Hand-over note after the visit to the house builders' buying group

They need a wood-burning zero-clearance fireplace: a factory-built unit framed into a timber wall, for new houses and renovations where nobody will pay for masonry. Owners want to see the fire and heat the main room with it, also in a power cut. With the mains on (120 V), a fan should help. Expect 1,500 a year.

**Room.** Behind the finished wall face there are 1,020 mm of width, 700 mm of depth and 1,220 mm of height between timbers, which may touch the unit. The wall finish is up to 20 mm thick and must reach the unit neatly all round. Closed, nothing may stand more than 150 mm into the room. The hearth pad is 500 mm deep, and an open door must stay above it. Any door must open at least 120°.

**Fire.** Logs are 450 mm long and up to 150 mm thick, laid crosswise through a clear opening of at least 550 × 240 mm. A load weighs 200 N. One control must cut the combustion air to a third or less of full. The viewing side should stay clean, and smoke should burn before it leaves.

**Connections.** A 152 mm insulated chimney on top, which puts 400 N on the unit; two optional 203 mm warm-air ducts on top; a 102 mm outdoor-air duct at the side. Tight houses must be able to feed the fire from outdoors.

**Handling.** Two people with a stair truck bring it in, so 220 kg at most without wood.

**Approval.** UL 127, including the temperatures of the surrounding timber.

**Cost.** Factory cost of 1,100 dollars or less. They will not pay for costly tooling.

## Design

**What the wall and the fire ask for**

Two demands pull against each other. The fire must heat the room, yet timber may touch the unit. So I separate a hot firebox from a cool casing and let room air flow between them. That air cools the casing and carries the heat out at the front, by its own lift when the power is off.

The loads are modest: 200 N of wood on the hearth and 400 N of chimney on top. Heat, sealing and mass settle most of the sizes.

**A casing that narrows to the rear**

The front is about 912 mm wide. A rectangular casing of that width would leave (1,020 − 912) / 2 = 54 mm a side for spacers. I taper the sides by 10° instead. An 82 mm spacer then fits in the wedge beside each wall, and its crest comes level with the front corner, so a straight stud can stand close beside both.

Folded spacers also hold timber 51 mm off the back and 153 mm above the top. The top spacers are notched 22 mm deep at the front, so that the wall finish can run down to 11 mm above the casing. The faceplate laps that edge by 9 mm.

The casing is 1 mm galvanised sheet, laser-cut and folded, with tapping screws through its flanges. This suits 1,500 a year without press tools, and the cost aim rules out stainless here.

**A plate firebox, lined with standard bricks**

The firebox is 5 mm S235 plate, seam-welded and stove-painted. Its sides and back are one folded piece, which saves two gas-tight corner seams. A cast box with 10 mm walls would add about 23 kg on those three sides alone and bring the unit to 229 kg, over the limit.

Twelve stock firebricks, 114 × 229 × 32 mm, stand in ledges of two hearth slabs, which are cast to order. Stock bricks serve the cost aim. The firebox tapers by 7° a side, so a log's room is measured at its rear edge. Behind the log holder, a 150 mm log finds 486 mm between the slabs' curbs and 523 mm above them.

The chimney stands on a 3 mm collar welded to the firebox roof, not on the thin casing, whose hole clears the collar by 15 mm. The roof spans 568 mm there, and its two holes leave 332 mm of its depth. Even with the whole load at mid-span, it sees 400 × 568 / 4 / (332 × 5² / 6) = 41 MPa. The load runs on down the walls to the floor and two legs. Half of it, and at most half of the unit's own 2,020 N, act up to 140 mm outside each leg: (200 + 1,010) × 140 / (464 × 5² / 6) = 88 MPa in the floor. Between the legs, the wood causes 200 × 380 / 4 / (464 × 5² / 6) = 10 MPa. All three stay below this steel's 235 MPa, even if heat takes half of it.

**Primary air over the glass**

Air enters a box under the firebox floor. In a tight house, a cover moves from the outer inlet to the room port, and the box then draws through the 102 mm duct. A 50 mm pipe leads the air up and over the roof into the space behind the lintel. It leaves through a strip with 69 holes of 6 mm and washes down the glass. The holes total 1,950 mm², more than the 1,660 mm² port below, so the port stays the tighter of the two.

One lever slides under the floor and throttles both air supplies. Shut, it leaves a 20 mm bleed hole in the primary port, 314 mm², or 19% of full. This keeps some air on the glass and the coals. A wave washer on the pivot gives the friction that holds the setting.

**Secondary air under the baffle**

A second port feeds a 25 mm deep jacket round the firebox. There the air warms before it enters both ends of four stainless tubes. Their 296 holes, 2,250 mm² in all, blow forward into the smoke. The tubes also carry a 32 mm vermiculite baffle, which makes the smoke travel forward round its front edge before it reaches the collar. The tubes come out through the door opening, so that they can be replaced when the flames have worn them.

**Two doors, because of the hearth pad**

A single door for even the smallest allowed opening would be more than 550 mm wide and would swing past the 500 mm pad. Two leaves reach about 420 mm from the wall when square to it, with the rope on the left one's lip. The right leaf laps a lip on the left one and traps it, so one latch holds both.

The doors are sand-cast grey iron. Casting gives the arch, glass seat, rope groove and hinge lugs in one piece; a welded steel door would need each of them added. Casting asks for 2° of draft and stock on the lugs, whose bearing faces are milled. The hinge axis stands 24 mm in front of the wall face, which lets the leaves swing 133° before they meet the faceplate. Hinge pins with 0.7 mm of eccentricity align them.

The seal is 12.7 mm glass-fibre rope on edge. The groove and door gap leave it 9.7 mm, a squeeze of 3 mm or 24%. The right handle turns a barrel up a ramp to draw the door in, and frees it after 90°. The grips bend 65° away from the shaft: straight ones would stand 180 mm into the room, against 129 mm now.

The panes are 5 mm glass-ceramic in U gaskets, held by thin stainless frames and clips. The frames are flat, so each shape serves both doors. Only the small clips, 18,000 a year, are stamped.

**Room air, faceplate and fan**

Air enters a lower louvre, passes under, behind and over the firebox, and leaves by an upper louvre. At the tightest place behind the firebox, 47 mm remain between its floor or roof edge and the casing back. The faceplate's top member is screwed up to an inner ceiling, which keeps hot air away from the wall. Stove silicone closes the small gaps at the ceiling's corners. Left open, they would come to an estimated 300 mm² and leak hot air toward the casing top and the timber near it.

The fan is a bought twin-wheel blower of 70 W, 0.6 A at 120 V, behind a 2 A fuse. It blows through a bulkhead that parts its outlets from its intakes. A thermostat starts it at 43 °C; a switch bypasses the thermostat.

Faceplate and louvre blades are 1 mm DC01, laser-cut, folded, tacked from behind and painted. Mitres are cut in the flat. The slats stand 11 mm apart, too close for a finger. The cross bar is 35 mm tall, which leaves 11 mm above it too; a 31 mm bar would leave 15 mm, enough for a finger.

**Order of assembly**

1. Weld the firebox with its jacket, pipe, legs and hinge blocks; test it for leaks and paint it.
2. Fit the rear ledge, the two rear tubes, the baffle, the two front tubes, the air lever, thermostat, front rail and bulkhead.
3. Stand the right side with its air box in the base, then lower the firebox in and bolt it down.
4. Close the casing with the left side, back, tops and posts; add the spacers. Seal the inner ceiling's rear corners before its blanket goes on, and the front ones from below once the posts are fixed.
5. Fit the blower and shield, then the slabs, bricks and log holder.
6. Screw on the faceplate and louvres, hang the left door, then the right.

**Check against the brief**

- Room in the wall: met, with 916 mm over the screw heads, 623 mm deep and 1,098 mm high.
- Wall finish of 20 mm: met; there is room for 22 mm.
- Closed projection: met, 129 mm. Open doors over the pad: met, about 420 mm. Swing: met, 133°.
- Opening: met, 648 × 271 mm. Logs: met, 486 mm for a 150 mm log just behind the holder.
- Wood and chimney loads: met by calculation, with 88 MPa at most, in the floor, the unit's own weight included.
- Air cut to a third: met by port area, with 19% left on the primary side and an estimated 22% on the secondary. The flow itself is to be tested.
- Chimney, ducts and outdoor air: met, with a 154 mm collar bore, 204 mm knockouts and a 102 mm inlet. The ducts' own collars come with separate duct kits.
- Mass: estimated at 206 kg, to be weighed.
- Heating without power, clean glass, smoke burning and UL 127: to be tested.
- Cost: not costed; parts, labour and casting patterns must be priced against the 1,100 dollars before release. The folded galvanised casing, stock bricks, shared glass frames and near absence of press tools serve it.

Weak spots remain. The primary air never shuts fully, by choice. At the front corners timber can stand within about 3 mm of the casing, so the fire test must measure there.

design.py (build123d, millimetres) builds the pieces and their assembly, and ends with product, the parts list, where each made piece names the folder of its shop programs. Its other words: bodies: what moves as one, the first standing still; joins: how the copies of a body hold; joints: a tree, each at 0 in the pose drawn; after: joints that move first; holds_by: the pair that keeps a setting, or hand, or load; lifts_off: kept on by its weight, or free to be pulled out; stops: copies that meet at the end of a range; cables: drawn only; order: each copy with the way it comes from, and how far; show: about six seconds of the product at work; carries: the load of its use; yearly: how many are made in a year; spec: the ratings, loads, sizes and flows of such a product; turn: leaves its place by turning. Part 1 of 3:

FILE: design.py
"""Wood-burning zero-clearance fireplace. y = 0 is the back of the faceplate; side 1 is the right, -1 the left."""

from functools import cache
from math import cos, radians, sin, sqrt, tan

from build123d import *


SIDES = (1, -1)
SHEET, HEAVY, STRIP, PLATE = 1, 2, 3, 5
PILOT, CLEAR = 3.2, 5  # holes for 4.2 tapping screws
BOLT_D, BOLT_L, BOLT_CLEAR, STUD_CLEAR = 5, 10, 5.8, 6.6

# Casing. A place on a wall is (distance from the front, height).
CASE_X, CASE_D, CASE_H, CASE_TAPER = 455, 572, 945, 10
RIM, RIM_Z, RIM_NOTCH = 26, 13, (276, 20)
RIM_ALONG = [29 + 173 * k for k in range(4)]
RIM_ACROSS = (-325, 0, 325)
POST_LAP, POST_NOTCH_D, POST_NOTCHES = 21, 22, (52, 235, 441, 648)
POST_X, POST_Y = 355, 2.5  # the posts stand off the hot jambs
TAPE_W, TAPE_T = 12.7, 3.2  # drawn free, squeezed to 2.5
CASE_FRONT = POST_Y + SHEET + 0.5
POST_AT = [(11, 34 + 217 * k) for k in range(5)]
BACK_AT = [(567, 33 + 293 * k) for k in range(4)]
PORT_D, PORTS = 204, [(260 * i, 257) for i in SIDES]  # for 8 in gravity ducts
KNOCKOUT_D, KNOCKOUT_AT = 142, (222, 441)
INLET_D, INLET_AT = 102, (166, 94)  # for a 4 in fresh air duct
COVER_HOLES = [(51 * i, 39 * j) for i in SIDES for j in SIDES]
COVER_AT = [(INLET_AT[0] + u, INLET_AT[1] + v) for u, v in COVER_HOLES]
BOX_AT = [(s, z) for s in (80, 302) for z in (41, 193)]
BULKHEAD_AT = [(s, 48) for s in (343, 496)]
BULKHEAD_REACH, RAIL_H, RAIL_LIP = 325, 50, 20
ANCHOR_D, ANCHORS = 6.5, [(130 * i, y) for i in SIDES for y in (110, 250)]  # for screws into the floor
BOX_FRONT, BOX_REAR, BOX_W, BOX_TOP = 72, 291, 175, 200
FLANGE, CORNER_GAP = 20, 0.3
ROOM_PORT, ROOM_PORT_AT = (92, 92), (125, -118)  # the inlet cover passes through it cornerwise
SWAP_HOLES = [(55 * i, 0) for i in SIDES]  # hold the inlet cover over the room port
INNER_Z, INNER_RIM = 882, 58
APRON_W, APRON_Y, APRON_Z = 680, 499, 717
APRON_AT = [(x, APRON_Z - FLANGE / 2) for x in RIM_ACROSS]
SLEEVE_D, WOOL_GAP = 252, 0.5

# Spacers
SPACER_BASE, SPACER_FOOT, SPACER_PITCH, SPACER_EDGE = 106, 14, 121, 12
TOP_SPACER_X, TOP_SPACER_H, TOP_SPACER_W = 256, 154, 102
WALL_FINISH, WALL_LEDGE = 22, 11
SIDE_SPACER_AT, SIDE_SPACER_H, SIDE_SPACER_W = (461, 441), 82, 76
REAR_SPACER_AT = [(254 * i, 390) for i in SIDES]
HAT_H, HAT_L, HAT_W, HAT_PITCH = 51, 102, 25, 126

# Faceplate and louvres
FACE_W, FACE_H, FACE_D = 933, 965, 37
STILE, RAIL, HEADER = 50.5, 40, 84
BEVEL, BEVEL_ANGLE = 16, 30
BEVEL_Y = BEVEL * tan(radians(BEVEL_ANGLE)) - FACE_D
REVEAL_X = FACE_W / 2 - STILE - BEVEL
REVEAL_Y, MITRE_GAP = -PLATE - 0.5, 0.3  # the jamb backs the reveal when a door strikes it
BAR_Z, BAR_H, BAR_L = 689, 35, 824  # leaves 11 below the upper louvre too
LOUVRE_TOPS, SLATS, SLAT_PITCH = (195, 870), 6, 24
SLAT_L, SLAT_TOP, SLAT_DROP = 794, 13.5, 14
SLAT_LIP = 13  # leaves 11 between slats, too narrow for a finger
CARRIER_X, CARRIER_W, CARRIER_H, CARRIER_PITCH = 367, 22, 134, 96
TAB_X, TAB_W, JAMB_ROOM = 389, 20, (197, 692)
HEADER_LAP, HEADER_AT = 24, [(x, 15) for x in RIM_ACROSS]
LOUVRE_Z = [top - CARRIER_H / 2 for top in LOUVRE_TOPS]
FRONT_Z = [z + i * CARRIER_PITCH / 2 for z in LOUVRE_Z for i in SIDES]

# Firebox
FRONT_X, FRONT_Z0, SEAM_X = 406, 200, 330
FLUE_Y, FLUE_TOP, FLUE_HOLE = 367, 953, 190
FLUE_BORE = 154  # takes the spigot of a 6 in (152) chimney
OPENING_W, OPENING_H, SILL_H = 648, 311, 89
FIRE_X, FIRE_D, FIRE_TAPER = 329, 486, 7
FLOOR_Z, ROOF_Z, DECK_OUT, DECK_CORNER = 205, 668, 38, 25
HEARTH_Z, DECK_Z = FLOOR_Z + PLATE, ROOF_Z + PLATE
LEG_X, LEG_Y, LEG_L = 190, 268, 464
LEG_FLANGE, LEG_BOLT, LEG_PITCH = 30, 17, 340
RAIL_AT = [(i * (LEG_X + LEG_BOLT), z) for i in SIDES for z in (15, 37)]

# Combustion air
LEVER_W, LEVER_ARM, LEVER_KINK, LEVER_TIP = 20, 66, 30, 30
LEVER_PIVOT, LEVER_SWING = Vector(278, 30), 22
LEVER_PLAY, LEVER_BRIDGE = 0.8, 4
BLADE_R, WING_FROM, BLEED_D = 28, 90, 20
BUSH_D, BUSH_BORE, BUSH_FLANGE = 8, 5.3, 16
WAVE_T, WAVE_GAP = 0.5, 0.9  # for a DIN 137 form A washer, 1.7 high when free
BUSH_L = BOLT_L - PLATE
PIPE_D, PIPE_BEND, PIPE_TOP = 50, 100, 850
PIPE_FOOT, PIPE_HEAD = Vector(378, 150), Vector(0, 60)
BLADE = (PIPE_FOOT - LEVER_PIVOT).rotate(Axis.Z, LEVER_SWING)
WASH_LIP, WASH_W = 106, 21  # the deflector's lip leaves the opening 271 high
WASH_HOLES = [(9 * k, 13 + 9 * (k % 2)) for k in range(-34, 35)]
SECONDARY_ALONG, SECONDARY_SLOT = 104, (68, 20)
JACKET_FROM, JACKET_STEP, JACKET_OUT = 45, 70, 30
TUBE_D, TUBE_WALL, TUBE_END, TUBE_SEAT = 20, 1.5, 11, 21.5
TUBE_Y, TUBE_Z, TUBE_PITCH, TUBE_SLOPE = 115, 546, 100, 6
JETS = [(95, 3.6, 6.2), (67, 3.2, 8.4), (67, 2.75, 8), (67, 2.55, 7.7)]  # count, drill and pitch, front to rear
JET_DIP, COTTER_IN, COTTER_HOLE = 20, 15.5, 3.2
NOTCH_W, NOTCH_L = 6, 13  # leaves the tube room to grow when hot

# Lining
BAFFLE_W, BAFFLE_L, BAFFLE_T = 614, 375, 32
BLANKET_W, BLANKET_T, WEIGHT_D = 628, 25, 146  # the blanket covers the gaps beside the baffle
LEDGE_L, LEDGE_SLOT, LEDGE_AT = 500, 11, [(110 * k, 291) for k in range(-2, 3)]
BRICK_W, BRICK_H, BRICK_T = 114, 229, 32
BRICK_FROM, BRICK_PITCH, BRICK_GAP = 83, 115, 1.5
BRICK_SEAT, CURB_W, CURB_H = 27, 18, 52
LIP_L, LIP_D, LIP_TOP = 568, 45, 26
HOLDER_Y, HOLDER_W, HOLDER_HOLES = 124, 136, [(35 * i, -32) for i in SIDES]

# Doors: x from the middle of the fireplace, y up from the door's foot, z forward from its back
DOOR_Z, DOOR_GAP, DOOR_EDGE = 225, 2.5, 2
DOOR_W, DOOR_H, DOOR_SIDE, DOOR_T = 356, 430, 393, 33.5
DOOR_ROUND, ARCH_R, ARCH_END, DRAFT = 30, 1350, 283, 2
LIGHT_X0, LIGHT_X1, LIGHT_FOOT, TOP_RAIL = 27, 308, 49, 47
CROSSBAR_Y, CROSSBAR_H = 325, 16
DOOR_RIM, FIELD, SEAT, LAP_X = 17, 10, 20, 13
ROPE_W, ROPE_T, ROPE_SQUEEZE = 6.35, 12.7, 3  # the door ropes stand on edge; drawn free, half the squeeze into groove and seat
GROOVE_IN, GROOVE_D, LAP_T = 5, ROPE_T - ROPE_SQUEEZE - DOOR_GAP, SEAT - DOOR_GAP
ROPE_X, ROPE_Z, REBATE_X = LAP_X - 0.5, (GROOVE_D - DOOR_GAP) / 2, LAP_X + 5
GLASS_T, GLASS_LAP, GASKET_T = 5, 10, 3.2
CLIP_L, CLIP_W, CLIP_T, CLIP_R = 21, 18, 1.5, 3
CLIP_OUT, CLIP_TAIL, CLIP_HOLE, CLIP_TAP = 19, 5.5, 4.5, 10
CLIPS_X, CLIPS_Y, CLIPS_ARCH = (90, 250), (105, 300), (3, 11)

# Hinges
HINGE_X, HINGE_Y, HINGE_Z = 376, -24, (289, 537)
DOOR_SWING = 133  # to the faceplate
LUG_H, LUG_R, LUG_BORE = 32, 10, 8
LUG_STOCK, LUG_FILLET = 2.5, 6.5
BLOCK_W, BLOCK_H, BLOCK_R = 20, 26, 8
BLOCK_BACK = -HINGE_Y - PLATE
LUG_Z = BLOCK_BACK - DOOR_GAP
BLOCK_BORE, PIN_L, PIN_THROW = 9.5, 24, 0.7
PIN_FOOT_L, DRIVER_HOLE = 23.5, 6.5
PIN_FOOT_D, PIN_D = BLOCK_BORE - 0.06, LUG_BORE - 0.25
PIN_SLOT_W, PIN_SLOT_D, PIN_CHAMFER = 1.5, 2, 0.7

# Handles and latch
HANDLE_X, HANDLE_Y, HANDLE_Z, HANDLE_TILT = 38, -71, 251, 45
ROD_D, ROD_BEND, ROD_R = 12, 65, 20
GRIP_FROM, GRIP_L = 29, 80
GRIP_NECK, GRIP_D, GRIP_R = 22, 33, 8
GRIP_BORE, GRIP_DEEP = 12.1, 45
GRIP_PIN_AT, GRIP_PIN_D, GRIP_PIN_L, GRIP_PIN_OUT = 30, 3, 20, 12.5
ROD_PITCH, ROD_CHAMFER, NUT_SEAT = 1.25, 0.8, 25
SHAFT_L, PLAIN_L = {1: 91, -1: 62}, 25
LATCH_Y, LATCH_FROM, LATCH_D, LATCH_L = 13, 7, 12, 13
LATCH_FREE, LATCH_TURN, SPRING_PIN = 90, 100, 5
KEEPER_OUT, KEEPER_REACH, KEEPER_RAMP = 13, 17, 4.5

# Electrics
WHEEL_Z, SWITCH_Z, WHEEL_D, CONTROL_WINDOW = 165, 98, 32, (10.5, 28.5)
CONTROL_X, CONTROL_Y = -420, -20
GLAND_AT, SPARE_INLET_AT = [(171, z) for z in (54, 104)]
GROMMET_D, LEG_GROMMET_Z = 16, 60
POST_GROMMET_D, POST_GROMMET = 32, (-428, SWITCH_Z)  # in line with the switch's tabs, so that their receptacles stand in it
JUNCTION_FRONT, JUNCTION_REAR, JUNCTION_W, JUNCTION_TOP = 105, 240, 90, 125
JUNCTION_FEET, JUNCTION_GROMMET, FUSE_AT = (130, 215), (205, 75), (135, 90)
SCROLL_X, SCROLL_L, SCROLL_R, OUTLET_L, OUTLET_H = 50, 105, 58, 75, 50
BLOWER_Y, BLOWER_AXIS, BLOWER_FEET = LEG_Y + LEG_L / 2 - OUTLET_L - 1.5, 62, [(35 * i, -70) for i in SIDES]
SHIELD_Z, SHIELD_H, SHIELD_LIP = 126, 128, 16
SHIELD_AT = [(i * (LEG_X + LEG_BOLT), SHIELD_Z + 40 * j) for i in SIDES for j in SIDES]
THERMOSTAT_AT, THERMOSTAT_HOLES = Vector(-325, 150), [(0, 20 * i) for i in SIDES]
BLOCK_AT, BLOCK_WEB = (-372, 135), 5
EARTH_AT, BOND_Z = (-372, 205), 32
EARTH_LUG_T, EARTH_WASHER_T = 0.8, 0.6

# Frames. On an upright face, x runs along it, y up and z out of it.
UPRIGHT = Rot(90, 0, 0)
CASE_WALL = {i: Pos(i * CASE_X, 0, 0) * Rot(0, 0, i * (90 + CASE_TAPER)) * UPRIGHT for i in SIDES}
INSIDE = {i: CASE_WALL[i] * Pos(0, 0, -SHEET) for i in SIDES}
CASE_BACK = Pos(0, CASE_D, 0) * Rot(0, 0, 180) * UPRIGHT
POST_FACE = Pos(0, POST_Y, 0) * UPRIGHT
LEG_FRONT, LEG_REAR = (Pos(0, LEG_Y, 0) * Rot(0, 0, turn) * Pos(0, -LEG_L / 2, 0) * UPRIGHT for turn in (0, 180))
FIRE_WALL = {i: Pos(i * FIRE_X, 0, 0) * Rot(0, 0, i * (90 + FIRE_TAPER)) * UPRIGHT for i in SIDES}
FIRE_BACK = Pos(0, FIRE_D, 0) * UPRIGHT
HEARTH = Pos(0, 0, HEARTH_Z)
SLOPE = Pos(0, TUBE_Y, TUBE_Z) * Rot(-TUBE_SLOPE, 0, 0)
TUBES = [(SLOPE * Pos(0, k * TUBE_PITCH, 0)).position for k in range(len(JETS))]
DOOR = Pos(0, -PLATE - DOOR_GAP, DOOR_Z) * UPRIGHT
ON_BEVEL = Pos(STILE + BEVEL / 2, (BEVEL_Y - FACE_D) / 2, 0) * Rot(0, 0, BEVEL_ANGLE) * UPRIGHT
ON_Z = (Align.CENTER, Align.CENTER, Align.MIN)


def section(points, t):
    """Sheet folded along these points, with the metal on their left and inside radii of one thickness."""
    near = [Vector(p) for p in points]
    left = [(b - a).normalized().rotate(Axis.Z, 90) for a, b in zip(near, near[1:])]
    far = [p + (m + n) * t / (1 + m.dot(n)) for p, m, n in zip(near, left[:1] + left, left + left[-1:])]
    with BuildSketch() as profile:
        Polygon(*near, *far[::-1], align=None)
        for p, q, m, n in zip(near[1:], far[1:], left, left[1:]):
            inside, outside = (q, p) if m.cross(n).Z > 0 else (p, q)
            fillet(profile.vertices().sort_by_distance(inside)[0], t)
            fillet(profile.vertices().sort_by_distance(outside)[0], 2 * t)
    return profile.sketch


def pan(corners, t, heights):
    """A flat bottom, with a flange of the given height folded from each edge in turn."""
    with BuildPart() as part:
        with BuildSketch():
            Polygon(*corners, align=None)
        extrude(amount=t)
        for a, b, height in zip(corners, corners[1:] + corners[:1], heights):
            if height:
                edge, out = Vector(a) - Vector(b), 2 * t if height > 0 else t
                with BuildSketch(Plane(b, edge.rotate(Axis.Z, 90), edge).offset(t)):
                    add(section([(-t, 0), (out, 0), (out, height)], t))
                extrude(amount=edge.length - 2 * t)
    return part.part


def plan(half, depth, taper, out, front):
    """Corners of a plan that narrows to the rear, grown by out: front left, front right, rear right, rear left."""
    x0, x1 = (half + out / cos(radians(taper)) - y * tan(radians(taper)) for y in (front, depth + out))
    return [(-x0, front), (x0, front), (x1, depth + out), (-x1, depth + out)]


def case_plan(out, front, depth=CASE_D):
    return plan(CASE_X, depth, CASE_TAPER, out, front)


def fire_plan(out, front):
    return plan(FIRE_X, FIRE_D, FIRE_TAPER, out, front)


def on_face(frame, points, lift=0):
    return [frame * Pos(u, v, lift) for u, v in points]


def on_walls(points, lift=0, sides=SIDES, walls=CASE_WALL):
    return [walls[i] * Pos(i * s, z, lift) for i in sides for s, z in points]


def rim_screws(z):
    return on_walls([(s, z) for s in RIM_ALONG], SHEET) + on_face(CASE_BACK, [(x, z) for x in RIM_ACROSS], SHEET)


def front_screws(x, lift, sides=SIDES):
    return on_face(POST_FACE, [(i * x, z) for i in sides for z in FRONT_Z], lift)


def spacer_holes(width, u=0, v=0):
    return [(u + i * SPACER_PITCH / 2, v + j * (width / 2 - SPACER_EDGE)) for i in SIDES for j in SIDES]


TOP_SPACER_HOLES = [p for i in SIDES for p in spacer_holes(TOP_SPACER_W, i * TOP_SPACER_X, TOP_SPACER_W / 2)]
SIDE_SPACER_HOLES = spacer_holes(SIDE_SPACER_W, *SIDE_SPACER_AT)
REAR_SPACER_HOLES = [(x, z + i * HAT_PITCH / 2) for x, z in REAR_SPACER_AT for i in SIDES]
LEG_STUDS = [(i * (LEG_X - LEG_BOLT), LEG_Y + j * LEG_PITCH / 2) for i in SIDES for j in SIDES]
JUNCTION_STUDS = [(p.position.X, p.position.Y) for p in on_walls([(s, 0) for s in JUNCTION_FEET], -2 * SHEET - JUNCTION_W - FLANGE / 2, [-1])]
STUDS = [*LEG_STUDS, *[(x, BLOWER_Y + y) for x, y in BLOWER_FEET], BLOCK_AT, *JUNCTION_STUDS, EARTH_AT]


def holes(places, d, depth=6):
    with Locations(*places):
        Hole(d / 2, depth)


def patch(x0, y0, x1, y1, mode=Mode.ADD):
    """A rectangle between two corners."""
    with Locations(((x0 + x1) / 2, (y0 + y1) / 2)):
        Rectangle(abs(x1 - x0), abs(y1 - y0), mode=mode)


def knockout(d, notches):
    """A ring slit that leaves a disc on three bridges, with notches to prise it out."""
    with BuildSketch() as slit:
        Circle(d / 2)
        with PolarLocations(d / 2, notches, 90):
            Rectangle(9, 9, rotation=45)
        Circle(d / 2 - 2.5, mode=Mode.SUBTRACT)
        with PolarLocations(d / 2, 3, 30):
            Rectangle(10, 2, mode=Mode.SUBTRACT)
    return slit.sketch


def ring(outer, bore, height):
    with BuildPart() as part:
        Cylinder(outer / 2, height, align=ON_Z)
        Hole(bore / 2)
    return part.part


# Casing


def lid(gaps):
    """Base or top: flanges lap the sides and back, and stop short of the posts."""
    with BuildPart() as part:
        add(pan(case_plan(-SHEET, CASE_FRONT), SHEET, (0, RIM, RIM, RIM)))
        for along, width in [(0, 2 * POST_LAP + 2), *gaps]:
            with Locations(*on_walls([(along, 0)])):
                Box(width, 3 * RIM, 4 * SHEET, mode=Mode.SUBTRACT)
        holes(rim_screws(RIM_Z), CLEAR)
    return part.part


def make_base():
    with BuildPart() as part:
        add(lid([RIM_NOTCH]))
        holes(STUDS, BOLT_D)
        holes(ANCHORS, ANCHOR_D)
    return part.part


def make_top():
    with BuildPart() as part:
        add(lid([]))
        with BuildSketch(), Locations(*PORTS):
            add(knockout(PORT_D, 3))
        extrude(amount=SHEET, mode=Mode.SUBTRACT)
        holes([(0, FLUE_Y)], FLUE_HOLE)
        holes(TOP_SPACER_HOLES, PILOT)
    return part.part


def make_inner_top():  # the ceiling of the hot air: it is screwed to sides, back and header, and carries the blanket; stove silicone closes its corners
    with BuildPart() as part:
        add(pan(case_plan(-3 * SHEET, CASE_FRONT + 2 * SHEET), SHEET, [INNER_RIM] * 4))
        with Locations(*on_walls([(CASE_D / cos(radians(CASE_TAPER)), 0)])):
            Box(2 * RIM + 2, CASE_H, 7 * SHEET, mode=Mode.SUBTRACT)  # room for the back's flanges
        with Locations(*[(i * CASE_X, CASE_FRONT) for i in SIDES]):
            Box(2 * FLANGE, 4 * SHEET, CASE_H, mode=Mode.SUBTRACT)  # room for the brake's punch
        with BuildSketch(), Locations(*PORTS):
            add(knockout(PORT_D, 3))
        extrude(amount=SHEET, mode=Mode.SUBTRACT)
        holes([(0, FLUE_Y)], FLUE_HOLE)
        holes([Pos(0, 0, -INNER_Z) * place for place in rim_screws(CASE_H - RIM_Z) + on_walls(POST_AT[-1:])] + HEADER_AT, PILOT)
    return part.part


def make_apron():  # turns the rising air forward
    with BuildPart() as part:
        with BuildSketch(Plane.YZ):
            add(section([(CASE_D - SHEET, APRON_Z - FLANGE), (CASE_D - SHEET, APRON_Z), (APRON_Y, INNER_Z - 2)], SHEET))
        extrude(amount=APRON_W / 2, both=True)
        holes(on_face(CASE_BACK, APRON_AT), PILOT)
    return part.part


def side_panel(side):
    top_row, foot_row = ([(s, z) for s in RIM_ALONG] for z in (CASE_H - RIM_Z, RIM_Z))
    with BuildPart() as part:
        with BuildSketch():
            patch(CASE_FRONT + SHEET, 2 * SHEET, CASE_D / cos(radians(CASE_TAPER)) - SHEET, CASE_H - 2 * SHEET)
            with Locations(KNOCKOUT_AT):
                add(knockout(KNOCKOUT_D, 1), rotation=180, mode=Mode.SUBTRACT)
            if side < 0:
                with Locations(SPARE_INLET_AT):
                    add(knockout(22, 1), mode=Mode.SUBTRACT)  # 1/2 in conduit
        extrude(amount=-SHEET)
        holes([*foot_row[1::2], *POST_AT[1:-1], *SIDE_SPACER_HOLES], PILOT)
        holes([*foot_row[::2], *top_row, POST_AT[0], POST_AT[-1], *BACK_AT], CLEAR)
        if side > 0:
            holes([INLET_AT], INLET_D)
            holes(COVER_AT + BOX_AT + BULKHEAD_AT, CLEAR)
        else:
            holes([GLAND_AT], 16.3)
            mirror(about=Plane.YZ, mode=Mode.REPLACE)
    return part.part


def make_right_side():
    return side_panel(1)


def make_left_side():
    return side_panel(-1)


def make_back():
    left, *others = case_plan(-SHEET, CASE_D - RIM, CASE_D + SHEET)
    with BuildPart() as part:
        with BuildSketch(Plane.XY.offset(2 * SHEET)):
            add(section([*others, left], SHEET))
        extrude(amount=CASE_H - 4 * SHEET)
        with BuildSketch(CASE_BACK * Pos(0, KNOCKOUT_AT[1])):
            add(knockout(KNOCKOUT_D, 1), rotation=180)
        extrude(amount=-SHEET, mode=Mode.SUBTRACT)
        top_row, foot_row = ([(x, z) for x in RIM_ACROSS] for z in (CASE_H - RIM_Z, RIM_Z))
        holes(on_walls(BACK_AT) + on_face(CASE_BACK, foot_row + REAR_SPACER_HOLES), PILOT)
        holes(on_face(CASE_BACK, top_row + APRON_AT), CLEAR)
    return part.part

def post(side):
    corner, tip = case_plan(SHEET, POST_Y, POST_LAP - SHEET)[1:3]
    with BuildPart() as part:
        with BuildSketch():
            add(section([(POST_X, POST_Y), corner, tip], SHEET))
        extrude(amount=CASE_H)
        with BuildSketch(POST_FACE):
            patch(0, JAMB_ROOM[0], FRONT_X - TAPE_W, JAMB_ROOM[1])  # only the tape's width lies behind the jamb
        extrude(amount=-SHEET, mode=Mode.SUBTRACT)
        holes(on_walls([(POST_LAP, z) for z in POST_NOTCHES]), POST_NOTCH_D)
        holes(on_walls(POST_AT), CLEAR)
        holes(front_screws(TAB_X, 0) + front_screws(CARRIER_X, 0), PILOT)
        if side < 0:
            mirror(about=Plane.YZ, mode=Mode.REPLACE)
            holes(on_face(POST_FACE, [POST_GROMMET]), POST_GROMMET_D)
    return part.part

def make_right_post():
    return post(1)


def make_left_post():
    return post(-1)


def vee_spacer(height, width):
    heel, toe = SPACER_BASE / 2, SPACER_BASE / 2 + SPACER_FOOT
    with BuildPart() as part:
        with BuildSketch(Plane.XZ):
            add(section([(-toe, 0), (-heel, 0), (0, height), (heel, 0), (toe, 0)], SHEET))
        extrude(amount=width / 2, both=True)
        holes(spacer_holes(width), CLEAR)
    return part.part


def make_top_spacer():
    with BuildPart() as part:
        add(vee_spacer(TOP_SPACER_H, TOP_SPACER_W))
        with Locations((0, -TOP_SPACER_W / 2, WALL_LEDGE)):
            Box(SPACER_BASE, 2 * WALL_FINISH, TOP_SPACER_H, align=ON_Z, mode=Mode.SUBTRACT)
    return part.part


def make_side_spacer():
    return vee_spacer(SIDE_SPACER_H, SIDE_SPACER_W)


def make_rear_spacer():
    heel, toe, crown = HAT_L / 2, HAT_PITCH / 2 + 10, HAT_H - SHEET
    with BuildPart() as part:
        with BuildSketch(Plane.YZ):
            add(section([(-toe, 0), (-heel, 0), (-heel, crown), (heel, crown), (heel, 0), (toe, 0)], SHEET))
        extrude(amount=HAT_W / 2, both=True)
        holes([(0, i * HAT_PITCH / 2) for i in SIDES], CLEAR)
    return part.part


def wall_box(front, rear, width, top, flanged):
    """Three walls and a lid with close corners; the casing's side and base shut it."""
    walls = [(rear, 0), (rear, -width), (front, -width)]
    points = [(rear + FLANGE, 0), *walls, (front, -SHEET), (front + FLANGE, -SHEET)] if flanged else [*walls, (front, 0)]
    with BuildPart() as part:
        with BuildSketch(Plane.XZ.offset(-SHEET)):
            add(section(points, SHEET))
        extrude(amount=2 * SHEET + CORNER_GAP - top)
        with Locations(((front + rear) / 2, top, -width)):
            Box(CASE_D, 6 * SHEET, 6 * SHEET, mode=Mode.SUBTRACT)  # bend reliefs
        with BuildSketch(Plane.YZ.offset(front + 3 * SHEET)):
            add(section([(top - SHEET, 0), (top - SHEET, -width), (top - FLANGE, -width)], SHEET))
        extrude(amount=rear - front - 6 * SHEET)
        with BuildSketch(Plane.XZ.offset(-top)):
            patch(front - SHEET, 3 * SHEET - width, rear + SHEET, 0)
        extrude(amount=SHEET)
    return part.part


def make_air_box():  # takes room air in front; for outdoor air, the inlet cover moves from the side to the front
    port = Plane.YZ.location * Pos(*ROOM_PORT_AT, BOX_FRONT)
    with BuildPart() as part:
        add(wall_box(BOX_FRONT, BOX_REAR, BOX_W, BOX_TOP, True))
        with BuildSketch(port):
            RectangleRounded(*ROOM_PORT, 5)
        extrude(amount=-SHEET, mode=Mode.SUBTRACT)
        with BuildSketch(INSIDE[1].inverse() * Pos(0, 0, BOX_TOP)):
            add(valve_room(1))
        extrude(amount=-SHEET, mode=Mode.SUBTRACT)
        holes(on_face(port, SWAP_HOLES) + BOX_AT, PILOT)
    return part.part


def make_junction_box():  # covers both cable inlets, the terminal block, the earth stud and the fuse's tabs
    heel = -JUNCTION_W - SHEET
    with BuildPart() as part:
        add(wall_box(JUNCTION_FRONT, JUNCTION_REAR, JUNCTION_W, JUNCTION_TOP, False))
        with Locations((JUNCTION_FRONT, SHEET, -JUNCTION_W)):
            Box(CASE_D, 6 * SHEET, 6 * SHEET, mode=Mode.SUBTRACT)  # bend reliefs
        with BuildSketch(Plane.YZ.offset(JUNCTION_FRONT + 3 * SHEET)):
            add(section([(2 * SHEET, heel - FLANGE), (2 * SHEET, heel), (FLANGE, heel)], SHEET))
        extrude(amount=JUNCTION_REAR - JUNCTION_FRONT - 6 * SHEET)
        holes(on_face(UPRIGHT, [(s, heel - FLANGE / 2) for s in JUNCTION_FEET]), STUD_CLEAR)
        holes([(*JUNCTION_GROMMET, -JUNCTION_W)], GROMMET_D)
        holes([(*FUSE_AT, -JUNCTION_W)], 12.3)
        mirror(about=Plane.YZ, mode=Mode.REPLACE)
    return part.part


def cross_member(back, reach):
    """In plan: a web from side to side, whose ends run forward along them."""
    left, *others = case_plan(-SHEET, reach, back + SHEET)
    return section([*others, left], SHEET)


def make_front_rail():  # with the bulkhead, it hangs the firebox on the sides when the casing is lifted
    back, low, high = LEG_FRONT.position.Y, SHEET, SHEET + RAIL_H
    with BuildPart() as part:
        with BuildSketch(Plane.XY.offset(low + 3 * SHEET)):
            add(cross_member(back, CASE_FRONT + SHEET))
        extrude(amount=RAIL_H - 6 * SHEET)
        with BuildSketch(Plane.YZ):
            add(section([(back - RAIL_LIP, low), (back, low), (back, high), (back - RAIL_LIP, high)], SHEET))
        extrude(amount=CASE_X - RAIL_LIP, both=True)
        holes(on_face(LEG_FRONT, RAIL_AT), CLEAR)
        holes(on_walls([POST_AT[0], (RIM_ALONG[0], RIM_Z)]), PILOT)
    return part.part


def make_bulkhead():  # parts the blower's outlets from its intakes, so that the air must rise round the firebox
    with BuildPart() as part:
        with BuildSketch(Plane.XY.offset(SHEET)):
            add(cross_member(LEG_REAR.position.Y + SHEET, BULKHEAD_REACH))
        extrude(amount=FLOOR_Z - 2 * SHEET)
        with BuildSketch(LEG_REAR), Locations((0, SHEET + BLOWER_AXIS + SCROLL_R - OUTLET_H / 2)), GridLocations(2 * SCROLL_X + SCROLL_L, 0, 2, 1):
            RectangleRounded(SCROLL_L, OUTLET_H, 2)
        extrude(amount=SHEET, mode=Mode.SUBTRACT)
        holes(on_face(LEG_REAR, SHIELD_AT), CLEAR)
        holes(on_walls([(RIM_ALONG[2], RIM_Z)]) + on_walls(BULKHEAD_AT, 0, [1]), PILOT)
    return part.part


def make_inlet_cover():
    with BuildPart() as part:
        with BuildSketch():
            RectangleRounded(INLET_D + 20, INLET_D + 14, 5)
        extrude(amount=SHEET)
        holes(COVER_HOLES, PILOT)
        holes(SWAP_HOLES, CLEAR)
    return part.part


def make_blower_shield():
    low, high = SHIELD_Z - SHIELD_H / 2, SHIELD_Z + SHIELD_H / 2
    with BuildPart() as part:
        with BuildSketch(Plane.YZ):
            add(section([(low, SHIELD_LIP), (low, 0), (high, 0), (high, SHIELD_LIP)], SHEET))
        extrude(amount=LEG_X + LEG_FLANGE, both=True)
        with BuildSketch(), Locations((0, SHIELD_Z)), GridLocations(96, 14, 4, 8):
            SlotOverall(88, 9)
        extrude(amount=SHEET, mode=Mode.SUBTRACT)
        holes(SHIELD_AT, CLEAR)
    return part.part


def make_sleeve():  # stove-painted like the roof that it stands on
    return ring(SLEEVE_D, SLEEVE_D - 2 * SHEET, INNER_Z - DECK_Z)


# Faceplate and louvres


def trim(length, face, mitre, setback, tail):
    """A faceplate member along z, with x from its outer edge: side, face, bevel and tail, mitred at both ends."""
    corner = length / 2 - MITRE_GAP - 2 * SHEET * mitre / face  # the side is cut square
    inner = length / 2 - mitre
    cut = [(-SHEET, corner), (2 * SHEET, corner), (face, inner - MITRE_GAP), (face + BEVEL - 2 * SHEET, inner - setback), (2 * HEADER, inner - setback)]
    with BuildPart() as part:
        with BuildSketch():
            add(section([(0, 0), (0, -FACE_D), (face, -FACE_D), (face + BEVEL, BEVEL_Y), *tail], SHEET))
        extrude(amount=length / 2, both=True)
        with BuildSketch(Plane.XZ):
            Polygon(*[(x, -z) for x, z in cut], *cut[::-1], align=None)
        extrude(amount=2 * FACE_D, both=True, mode=Mode.INTERSECT)
    return part.part


def make_faceplate_top():  # its return runs on between the posts and is screwed up to the inner top, which shuts the hot air off from the wall
    with BuildPart() as part:
        add(trim(FACE_W, RAIL, STILE, BEVEL, [(HEADER, BEVEL_Y), (HEADER, HEADER_LAP)]))
        with BuildSketch(Plane.YZ.offset(HEADER)):
            for i in SIDES:
                patch(POST_Y - MITRE_GAP, i * (POST_X - 1.5), CASE_D, i * FACE_W)
            with Locations(*[(y, x) for x, y in HEADER_AT]):
                Circle(CLEAR / 2)
        extrude(amount=-SHEET, mode=Mode.SUBTRACT)
    return part.part


def make_faceplate_bottom():
    return trim(FACE_W, RAIL, STILE, BEVEL, [(RAIL + BEVEL, REVEAL_Y)])


def faceplate_side():
    """Its rear flange lies on the post beside both louvres, and is cut away for the jamb."""
    inner, back = STILE + BEVEL, POST_Y - SHEET
    with BuildPart() as part:
        with Locations((0, 0, FACE_H / 2)):
            add(trim(FACE_H, STILE, RAIL, BEVEL - 1.7, [(inner, back), (inner + TAB_W, back)]))
        with BuildSketch(Plane.XZ.offset(-POST_Y)):
            for low, high in ((0, RAIL + BEVEL), JAMB_ROOM, (FACE_H - HEADER - MITRE_GAP, FACE_H)):
                patch(STILE, low, 2 * inner, high)
        extrude(amount=POST_Y - REVEAL_Y, mode=Mode.SUBTRACT)
        holes(front_screws(FACE_W / 2 - TAB_X, 0, [1]), CLEAR)
    return part.part


def make_faceplate_right():
    return mirror(faceplate_side(), Plane.YZ)


def make_faceplate_left():
    with BuildPart() as part:
        add(faceplate_side())
        with Locations(*on_face(ON_BEVEL, [(0, WHEEL_Z), (0, SWITCH_Z)])):
            Box(*CONTROL_WINDOW, 3 * SHEET, mode=Mode.SUBTRACT)
    return part.part


def make_cross_bar():
    end = [(BAR_L / 2, -FACE_D), (BAR_L / 2, 2 * SHEET - FACE_D), (REVEAL_X, BEVEL_Y - MITRE_GAP), (REVEAL_X, 0)]
    with BuildPart() as part:
        with BuildSketch(Plane.YZ):
            add(section([(REVEAL_Y, BAR_H), (-FACE_D, BAR_H), (-FACE_D, 0), (-FACE_D / 2, 0)], SHEET))
        extrude(amount=BAR_L / 2, both=True)
        with BuildSketch():
            Polygon(*end, *[(-x, y) for x, y in end[::-1]], align=None)
        extrude(amount=BAR_H, mode=Mode.INTERSECT)
    return part.part


def make_control_bracket():  # origin on the speed control's shaft
    foot = SHEET - FACE_D - CONTROL_Y
    with BuildPart() as part:
        with BuildSketch(Plane.XY.offset(-20)):
            add(section([(-22, foot), (0, foot), (0, 14)], SHEET))
        extrude(amount=2 * BOND_Z)
        with BuildSketch(Plane.YZ):
            SlotCenterPoint((10, 0), (0, 0), 10.3)
            with Locations((0, BOND_Z)):
                Circle(BOLT_D / 2)
        extrude(amount=-SHEET, mode=Mode.SUBTRACT)
    return part.part


def make_slat():
    with BuildPart() as part:
        with BuildSketch(Plane.YZ):
            add(section([(0, -SLAT_LIP), (0, 0), (-SLAT_TOP, 0), (-SLAT_TOP - SLAT_DROP, -SLAT_DROP)], SHEET))
        extrude(amount=SLAT_L / 2, both=True)
    return part.part


def make_slat_carrier():
    with BuildPart() as part:
        with BuildSketch():
            RectangleRounded(CARRIER_W, CARRIER_H, 2)
        extrude(amount=HEAVY)
        holes([(0, i * CARRIER_PITCH / 2) for i in SIDES], CLEAR)
    return part.part


# Firebox


def make_wrap():  # sides and back; a tab in each left hole keys its air tube
    left, right, rear_right, rear_left = fire_plan(0, 0)
    seats = [((p.Y - PLATE / 2 * sin(radians(FIRE_TAPER))) / cos(radians(FIRE_TAPER)), p.Z - HEARTH_Z) for p in TUBES]
    with BuildPart() as part:
        with BuildSketch():
            add(section([left, rear_left, rear_right, right], PLATE))
        extrude(amount=ROOF_Z - HEARTH_Z)
        holes(on_walls(seats, walls=FIRE_WALL), TUBE_SEAT)
        with Locations(*[seat * Rot(0, 0, -JET_DIP) * Pos(TUBE_D / 2, 0) for seat in on_walls(seats, 0, [-1], FIRE_WALL)]):
            Box(8, NOTCH_W - 1, PLATE, align=ON_Z)
        holes(on_face(FIRE_BACK, LEDGE_AT), BOLT_D)  # M5
    return part.part


def deck():
    """Floor or roof: it closes the air jacket, and its front corners clear the posts."""
    left, *others = fire_plan(DECK_OUT, DECK_CORNER)
    with BuildPart() as part:
        with BuildSketch():
            Polygon(left, (10 - POST_X, 0), (POST_X - 10, 0), *others, align=None)
        extrude(amount=PLATE)
    return part.part


def valve_room(grow):
    """In plan: all that the air lever's blade sweeps, grown all round."""
    root = BLADE.normalized() * WING_FROM
    corners = [(root, 0), (root, 1), (BLADE, 1), (BLADE, 0.5), (BLADE, 0)]
    with BuildSketch() as room:
        Polygon(*[LEVER_PIVOT + p.rotate(Axis.Z, -share * LEVER_SWING) for p, share in corners], align=None)
        offset(amount=BLADE_R + grow)
    return room.sketch


def make_floor():  # an ear carries the air pipe and lies on the air box's rope
    with BuildPart() as part:
        add(deck())
        extrude(valve_room(ROPE_T - 2), PLATE)
        with BuildSketch(FIRE_WALL[1] * Pos(SECONDARY_ALONG, 0, (PLATE + JACKET_OUT) / 2 + 1) * Rot(-90, 0, 0)):
            SlotOverall(*SECONDARY_SLOT)  # secondary air
        extrude(amount=PLATE, mode=Mode.SUBTRACT)
        holes([PIPE_FOOT], PIPE_D - 2 * HEAVY)  # primary air
        holes([LEVER_PIVOT, *[(x, HOLDER_Y + y) for x, y in HOLDER_HOLES]], BOLT_D)  # M5
        holes([THERMOSTAT_AT + p for p in THERMOSTAT_HOLES], 4)  # M4
    return part.part


def make_roof():
    with BuildPart() as part:
        add(deck())
        holes([(0, FLUE_Y)], FLUE_BORE - 8)
        holes([PIPE_HEAD], PIPE_D - 2 * HEAVY)
    return part.part


def make_jamb():
    with BuildPart() as part:
        with BuildSketch():
            Rectangle(FRONT_X - SEAM_X, OPENING_H + 2 * SILL_H, align=(Align.MIN, Align.CENTER))
            Rectangle(2 * SEAM_X - OPENING_W, OPENING_H)
        extrude(amount=PLATE)
    return part.part


def make_lintel():
    with BuildPart() as part:
        with BuildSketch():
            patch(0.5 - SEAM_X, 0, SEAM_X - 0.5, SILL_H)
        extrude(amount=PLATE)
    return part.part


def make_sill():
    swing, shaft = radians(LEVER_SWING), ROD_D / 2 + 2
    left, right = LEVER_PIVOT.X - (LEVER_PIVOT.Y + PLATE) * tan(swing) - LEVER_W / 2 / cos(swing), LEVER_PIVOT.X + LEVER_W / 2
    low = FLOOR_Z - STRIP - LEVER_PLAY - FRONT_Z0
    with BuildPart() as part:
        add(make_lintel())
        with BuildSketch():
            patch(left - 2 * LEVER_BRIDGE, low - LEVER_BRIDGE, right + 2 * LEVER_BRIDGE, low)  # catches the air lever if it is pushed down
        extrude(amount=PLATE)
        with BuildSketch():
            patch(left, low, right, low + PLATE)  # its ends stop the air lever
            with Locations((HANDLE_X, HANDLE_Z - FRONT_Z0)):  # latch window, with room to lift the door off
                patch(2 - KEEPER_OUT, -shaft, KEEPER_OUT - 2, shaft + PIN_L)
                patch(0, KEEPER_REACH, LATCH_FROM + LATCH_L + 2, shaft + PIN_L)
        extrude(amount=PLATE, mode=Mode.SUBTRACT)
    return part.part


def make_keeper():  # ramp, land and stop for the latch
    land, stop, end = LATCH_Y - LATCH_D / 2, -LATCH_D / 2, KEEPER_REACH
    with BuildPart() as part:
        with BuildSketch(Plane.YZ):
            Polygon((0, -end), (end, -end), (end, stop), (land, stop), (land, 3), (land - KEEPER_RAMP, end), (0, end), align=None)
        extrude(amount=PLATE)
    return part.part


def between_walls(points, t):
    with BuildPart() as part:
        with BuildSketch(Plane.YZ):
            add(section(points, t))
        extrude(amount=FIRE_X, both=True)
        with BuildSketch():
            Polygon(*fire_plan(-0.2, -PLATE), align=None)
        extrude(amount=ROOF_Z, both=True, mode=Mode.INTERSECT)
    return part.part


def make_deflector():  # hangs from the roof and leads the primary air to the glass
    return between_walls([(130, 0), (78, 78 - WASH_LIP), (0, -WASH_LIP)], STRIP)


def make_air_wash_strip():  # spreads the primary air along the doors
    with BuildPart() as part:
        add(between_walls([(0, 20), (0, 0), (WASH_W, -WASH_W)], HEAVY))
        holes(on_face(Rot(-45, 0, 0), WASH_HOLES), 6)
    return part.part


def make_ash_lip():
    top = FRONT_Z0 + SILL_H - HEARTH_Z
    with BuildPart() as part:
        with BuildSketch(Plane.YZ):
            add(section([(LIP_D, 0), (LIP_D, BRICK_T), (LIP_TOP, top), (0, top)], STRIP))
        extrude(amount=LIP_L / 2, both=True)
    return part.part


def make_collar():
    return ring(FLUE_BORE + 2 * STRIP, FLUE_BORE, FLUE_TOP - DECK_Z)


def make_air_pipe():
    head, rise = PIPE_HEAD - PIPE_FOOT, (0, 0, PIPE_TOP - HEARTH_Z)
    with BuildPart() as part:
        with BuildLine():
            FilletPolyline((0, 0, 0), rise, head + rise, head + (0, 0, DECK_Z - HEARTH_Z), radius=PIPE_BEND)
        with BuildSketch():
            Circle(PIPE_D / 2)
            Circle(PIPE_D / 2 - HEAVY, mode=Mode.SUBTRACT)
        sweep()
    return part.part


def make_leg():
    half, foot = LEG_L / 2 - 2 * HEAVY, SHEET + 2 * HEAVY
    with BuildPart() as part:
        add(pan([(-half, foot), (half, foot), (half, FLOOR_Z), (-half, FLOOR_Z)], HEAVY, (-LEG_FLANGE, LEG_FLANGE, 0, LEG_FLANGE)))
        holes(on_face(UPRIGHT, [(i * LEG_PITCH / 2, -LEG_BOLT) for i in SIDES]), STUD_CLEAR)
        holes([Plane.YZ.location * Pos(z, LEG_BOLT, half * x / abs(x)) for x, z in SHIELD_AT + RAIL_AT], PILOT)
        holes([(0, LEG_GROMMET_Z)], GROMMET_D)  # used in the left leg only
    return part.part


def make_air_jacket():  # heats the secondary air and feeds both ends of the tubes
    step = [(JACKET_FROM, PLATE), (JACKET_STEP, JACKET_OUT)]
    right, left = ([(FIRE_WALL[i] * Pos(i * s, 0, out)).position for s, out in step] for i in SIDES)
    with BuildPart() as part:
        with BuildSketch():
            add(section([*left, *fire_plan(JACKET_OUT, 0)[:1:-1], *right[::-1]], HEAVY))
        extrude(amount=ROOF_Z - HEARTH_Z)
    return part.part


def tube_length(row):
    return round(2 * (fire_plan(0, TUBES[row].Y)[1][0] + TUBE_END), 1)

def air_tube(row):
    count, drill, pitch = JETS[row]
    half = tube_length(row) / 2
    with BuildPart() as part:
        with BuildSketch(Plane.YZ):
            Circle(TUBE_D / 2)
            Circle(TUBE_D / 2 - TUBE_WALL, mode=Mode.SUBTRACT)
        extrude(amount=half, both=True)
        with Locations((0, 0, TUBE_D / 2)), GridLocations(pitch, 0, count, 1):
            Hole(drill / 2, 2 * TUBE_WALL)
        with BuildSketch():
            SlotCenterPoint((-half, 0), (NOTCH_L - half, 0), NOTCH_W)
        extrude(amount=TUBE_D, mode=Mode.SUBTRACT)
        holes([(half - COTTER_IN, 0)], COTTER_HOLE, TUBE_D)
    return part.part


def make_front_tube():
    return air_tube(0)


def make_second_tube():
    return air_tube(1)


def make_third_tube():
    return air_tube(2)


def make_rear_tube():
    return air_tube(3)

def make_rear_reinforcement():  # carries the baffle's rear edge; slots let it grow from the middle screw
    slope = radians(TUBE_SLOPE)
    top = TUBES[0].Z - HEARTH_Z + TUBE_D / 2 / cos(slope) - (FIRE_D - TUBES[0].Y) * tan(slope)
    with BuildPart() as part:
        with BuildSketch(Plane.YZ):
            add(section([(top - 24, 0), (top, 0), (top + 30 * tan(slope), 30)], HEAVY))
        extrude(amount=LEDGE_L / 2, both=True)
        with BuildSketch(), Locations(*[(x, z) for x, z in LEDGE_AT if x]):
            SlotOverall(LEDGE_SLOT, BOLT_CLEAR)
        extrude(amount=HEAVY, mode=Mode.SUBTRACT)
        holes([(x, z) for x, z in LEDGE_AT if not x], BOLT_CLEAR)
    return part.part


def make_weight():
    with BuildPart() as part:
        Cylinder(WEIGHT_D / 2, PLATE, align=ON_Z)
    return part.part


def make_log_holder():
    prongs = [(HOLDER_W / 2, 0), (HOLDER_W / 2, 36), (100, 126), (84, 126), (46, 52), (22, 52), (9, 94)]
    with BuildPart() as part:
        with BuildSketch(Plane.YZ):
            add(section([(-44, 0), (0, 0), (0, 130)], PLATE))
        extrude(amount=HOLDER_W, both=True)
        with BuildSketch(Plane.XZ):
            Polygon(*prongs, *[(-x, z) for x, z in prongs[::-1]], align=None)
        extrude(amount=50, mode=Mode.INTERSECT)
        holes(HOLDER_HOLES, BOLT_CLEAR)
    return part.part


def make_air_lever():  # drawn open; turned down, it covers both air ports but for the bleed hole and the secondary slot's ends
    knee = Vector(0, -LEVER_ARM)
    tip = knee + Vector(0, -LEVER_TIP).rotate(Axis.Z, LEVER_KINK)
    with BuildPart() as part:
        with BuildSketch():
            for a, b in ((BLADE, Vector()), (Vector(), knee), (knee, tip)):
                SlotCenterPoint((a + b) / 2, b, LEVER_W)
            with Locations(Plane(BLADE, x_dir=BLADE, z_dir=(0, 0, 1))):  # blade, wing and bleed hole
                Circle(BLADE_R)
                with Locations(((WING_FROM - BLADE.length) / 2, (BLADE_R - LEVER_W / 2) / 2)):
                    SlotCenterToCenter(BLADE.length - WING_FROM, BLADE_R + LEVER_W / 2)
                Circle(BLEED_D / 2, mode=Mode.SUBTRACT)
            with Locations(Pos(tip) * Rot(0, 0, LEVER_KINK + 180)):
                Trapezoid(LEVER_W + 1.2, 5, 80, align=(Align.CENTER, Align.MAX))  # barbs keep the tip on
        extrude(amount=STRIP)
        holes([(0, 0)], BUSH_D + 0.4)
    return part.part


def make_lever_bush():  # the screw clamps it to the floor, and its length sets the wave washer
    with BuildPart() as part:
        Cylinder(BUSH_FLANGE / 2, BUSH_L - STRIP - WAVE_GAP, align=ON_Z)
        Cylinder(BUSH_D / 2, BUSH_L, align=ON_Z)
        Hole(BUSH_BORE / 2)
    return part.part


# Doors


def arch(x, drop=0):
    return (x, DOOR_H - ARCH_R + sqrt((ARCH_R - drop) ** 2 - x * x))


def door_outline(start):
    with BuildSketch() as outline:
        with BuildLine():
            RadiusArc(arch(ARCH_END), arch(start), -ARCH_R)
            Polyline(arch(start), (start, 0), (DOOR_W, 0), (DOOR_W, DOOR_SIDE), arch(ARCH_END))
        make_face()
        fillet(outline.vertices().sort_by_distance(arch(ARCH_END))[0], 200)
    return outline.sketch


def door_inset(inset):
    """The door's outline drawn in, and carried on past the meeting edge."""
    with BuildSketch() as outline:
        add(door_outline(-60))
        fillet(outline.vertices().group_by(Axis.X)[-1], 24)
        offset(amount=-inset)
    return outline.sketch


def rope_path(start):
    with BuildSketch() as band:
        add(door_inset(GROOVE_IN))
        add(door_inset(GROOVE_IN + ROPE_W), mode=Mode.SUBTRACT)
        patch(start, 0, DOOR_W, DOOR_H, Mode.INTERSECT)
    return band.sketch


def light(grow):
    """The door's arched window, grown all round."""
    x0, x1, foot, drop = LIGHT_X0 - grow, LIGHT_X1 + grow, LIGHT_FOOT - grow, TOP_RAIL - grow
    with BuildSketch() as outline:
        with BuildLine():
            RadiusArc(arch(x1, drop), arch(x0, drop), drop - ARCH_R)
            Polyline(arch(x0, drop), (x0, foot), (x1, foot), arch(x1, drop))
        make_face()
        fillet(outline.vertices(), grow + 3)
    return outline.sketch


def clip_places(side):
    """On each clip's screw, with y toward the glass."""
    crown = Pos(0, DOOR_H - ARCH_R, FIELD)
    return [*[Pos(side * x, LIGHT_FOOT - CLIP_OUT, FIELD) for x in CLIPS_X],
            *[Pos(side * (LIGHT_X1 + CLIP_OUT), y, FIELD) * Rot(0, 0, side * 90) for y in CLIPS_Y],
            *[crown * Rot(0, 0, 180 - side * angle) * Pos(0, TOP_RAIL - CLIP_OUT - ARCH_R) for angle in CLIPS_ARCH]]


@cache
def door_casting(side):
    """As cast, with stock under the lugs. The left door's lip runs behind the right door, and is grooved for the meeting rope."""
    with BuildPart() as part:
        extrude(door_outline(-LAP_X), DOOR_T, taper=DRAFT)
        fillet([e for e in part.edges().group_by(Axis.Z)[-1] if abs(e.tangent_at(0.5).X) > 0.5], DOOR_ROUND)
        hinge_side = part.faces().sort_by(Axis.X)[-1]
        fillet([e for e in hinge_side.edges() if e.center().Z > 0.1], 4.5)
        with BuildSketch(Plane.XZ) as meeting:
            lean = tan(radians(DRAFT))
            x0, x1, bed = -DOOR_EDGE - ROPE_W, -DOOR_EDGE, LAP_T - GROOVE_D
            rebate = [(-20, 0), (REBATE_X, 0), (REBATE_X - SEAT * lean, SEAT), (DOOR_EDGE, SEAT)]
            lip = [(-20, LAP_T), (x0, LAP_T), (x0 + GROOVE_D * lean, bed), (x1 - GROOVE_D * lean, bed), (x1, LAP_T), (DOOR_EDGE, LAP_T)]
            step = rebate if side > 0 else lip
            nose = (DOOR_EDGE + (DOOR_T - step[-1][1]) * lean, DOOR_T)
            Polygon(*step, nose, (20, DOOR_T), (20, DOOR_T + 1), (-20, DOOR_T + 1), align=None)
            fillet(meeting.vertices().sort_by_distance(nose)[0], 3)
            if side < 0:
                fillet([meeting.vertices().sort_by_distance(lip[k])[0] for k in (2, 3, 5)], 2)
        extrude(amount=-DOOR_H - 1, mode=Mode.SUBTRACT)
        with BuildSketch(mode=Mode.PRIVATE) as field:
            add(door_inset(DOOR_RIM))
            patch(DOOR_EDGE if side < 0 else -LAP_X, 0, DOOR_W, DOOR_H, Mode.INTERSECT)
            fillet(field.vertices().group_by(Axis.X)[0], 5)
        for outline, depth in ((rope_path(-20), GROOVE_D), (field.sketch, FIELD), (light(GLASS_LAP + 4), SEAT)):
            with BuildPart(mode=Mode.SUBTRACT) as recess:
                extrude(outline, depth, taper=DRAFT)
                fillet(recess.edges().group_by(Axis.Z)[-1], 2)
        with BuildSketch(Plane.XY.offset(DOOR_T)) as panes:
            add(light(0.5))
            patch(0, CROSSBAR_Y - CROSSBAR_H / 2, DOOR_W, CROSSBAR_Y + CROSSBAR_H / 2, Mode.SUBTRACT)
            fillet(panes.vertices(Select.LAST), 3)
        extrude([-face for face in panes.sketch.faces()], DOOR_T - SEAT, taper=DRAFT, mode=Mode.SUBTRACT)
        fillet([e for wire in part.faces().sort_by(Axis.Z)[-1].inner_wires() for e in wire.edges()], 4)
        with Locations((HANDLE_X, HANDLE_Z - DOOR_Z, SEAT + 3)):
            Cone(14.5, 14, DOOR_T - SEAT - 2, align=ON_Z)
        for z in HINGE_Z:
            with BuildPart() as lug:
                with BuildSketch():
                    patch(DOOR_W - 3, z - DOOR_Z - LUG_STOCK, HINGE_X + LUG_R, z - DOOR_Z + LUG_H)
                extrude(amount=LUG_Z + LUG_R, taper=DRAFT)
                fillet(lug.edges().filter_by(Axis.Y).sort_by(Axis.X)[-2:], LUG_R - 1)
            roots = part.edges().filter_by_position(Axis.X, DOOR_W - 1, DOOR_W - 0.1)
            fillet([e for e in roots if abs(e.center().Y + DOOR_Z - z - LUG_H / 2) < LUG_H and e.length < 40], 2)
        if side < 0:
            mirror(about=Plane.YZ, mode=Mode.REPLACE)
    return part.part


def door(side):
    with BuildPart() as part:
        add(door_casting(side))
        with BuildSketch():
            for z in HINGE_Z:
                patch(side * DOOR_W, z - DOOR_Z - 20, side * (HINGE_X + 3 * LUG_R), z - DOOR_Z)
            fillet(vertices(), LUG_FILLET)
        extrude(amount=DOOR_T, mode=Mode.SUBTRACT)  # the lugs' bearing faces
        holes([Pos(side * HINGE_X, 0, LUG_Z) * UPRIGHT], LUG_BORE, DOOR_H)
        holes(clip_places(side), 4, CLIP_TAP)  # M4
        holes([(side * HANDLE_X, HANDLE_Z - DOOR_Z)], ROD_D, 2 * DOOR_T)  # M12 x 1.25
        holes([(side * HANDLE_X, HANDLE_Z - DOOR_Z)], NUT_SEAT, FIELD)
    return part.part


def make_right_door():
    return door(1)


def make_left_door():
    return door(-1)


def clip_outline():
    with BuildSketch() as outline:
        with Locations((0, CLIP_L / 2 - CLIP_TAIL)):
            RectangleRounded(CLIP_W, CLIP_L, CLIP_R)
        Circle(CLIP_HOLE / 2, mode=Mode.SUBTRACT)
    return outline.sketch


def glass_frame(x0, x1):
    """Spreads the clips' pressure over the gasket, and has an ear under each."""
    with BuildPart() as part:
        with BuildSketch():
            add(light(GLASS_LAP + 2))
            with Locations(*[place * Pos(0, 0, -FIELD) for place in clip_places(1)]):
                add(clip_outline())
            add(light(1), mode=Mode.SUBTRACT)
            patch(x0, 0, x1, DOOR_H, Mode.INTERSECT)
        extrude(amount=SHEET / 2, both=True)
    return part.part


def make_inner_glass_frame():
    return glass_frame(0, DOOR_W / 2 - 1)


def make_outer_glass_frame():
    return glass_frame(DOOR_W / 2 + 1, DOOR_W)


def make_glass_clip():
    with BuildPart() as part:
        extrude(clip_outline(), -CLIP_T)
    return part.part


def hinge_block(side):
    with BuildPart() as part:
        with BuildSketch() as outline:
            patch(-BLOCK_W / 2, -BLOCK_W / 2, BLOCK_W / 2, BLOCK_BACK)
            fillet(outline.vertices().group_by(Axis.Y)[0], BLOCK_R)
        extrude(amount=BLOCK_H / 2, both=True)
        with Locations((0, 0, BLOCK_H / 2)):  # the pin stands on the step, and a screwdriver reaches it from below
            CounterBoreHole(DRIVER_HOLE / 2, BLOCK_BORE / 2, PIN_FOOT_L)
        holes([Plane.YZ.offset(-side * BLOCK_W / 2).location], 5, BLOCK_W / 2)  # M5
    return part.part


def make_right_hinge_block():
    return hinge_block(1)


def make_left_hinge_block():
    return hinge_block(-1)


def make_hinge_pin():  # eccentric, and slotted below to align the door
    with BuildPart() as part:
        with Locations((0, 0, -PIN_FOOT_L)):
            Cylinder(PIN_FOOT_D / 2, PIN_FOOT_L, align=ON_Z)
        with Locations((0, PIN_THROW, 0)):
            Cylinder(PIN_D / 2, PIN_L, align=ON_Z)
        chamfer([part.edges().sort_by(Axis.Z)[k] for k in (0, -1)], PIN_CHAMFER)
        with Locations((0, 0, -PIN_FOOT_L)):
            Box(2 * BLOCK_BORE, PIN_SLOT_W, 2 * PIN_SLOT_D, mode=Mode.SUBTRACT)
    return part.part


GRIP = Rot(0, ROD_BEND, 0) * Pos(0, 0, GRIP_FROM)
GRIP_PIN = Pos(GRIP_PIN_OUT, 0, GRIP_PIN_AT) * Rot(0, 90, 0)  # driven in from behind
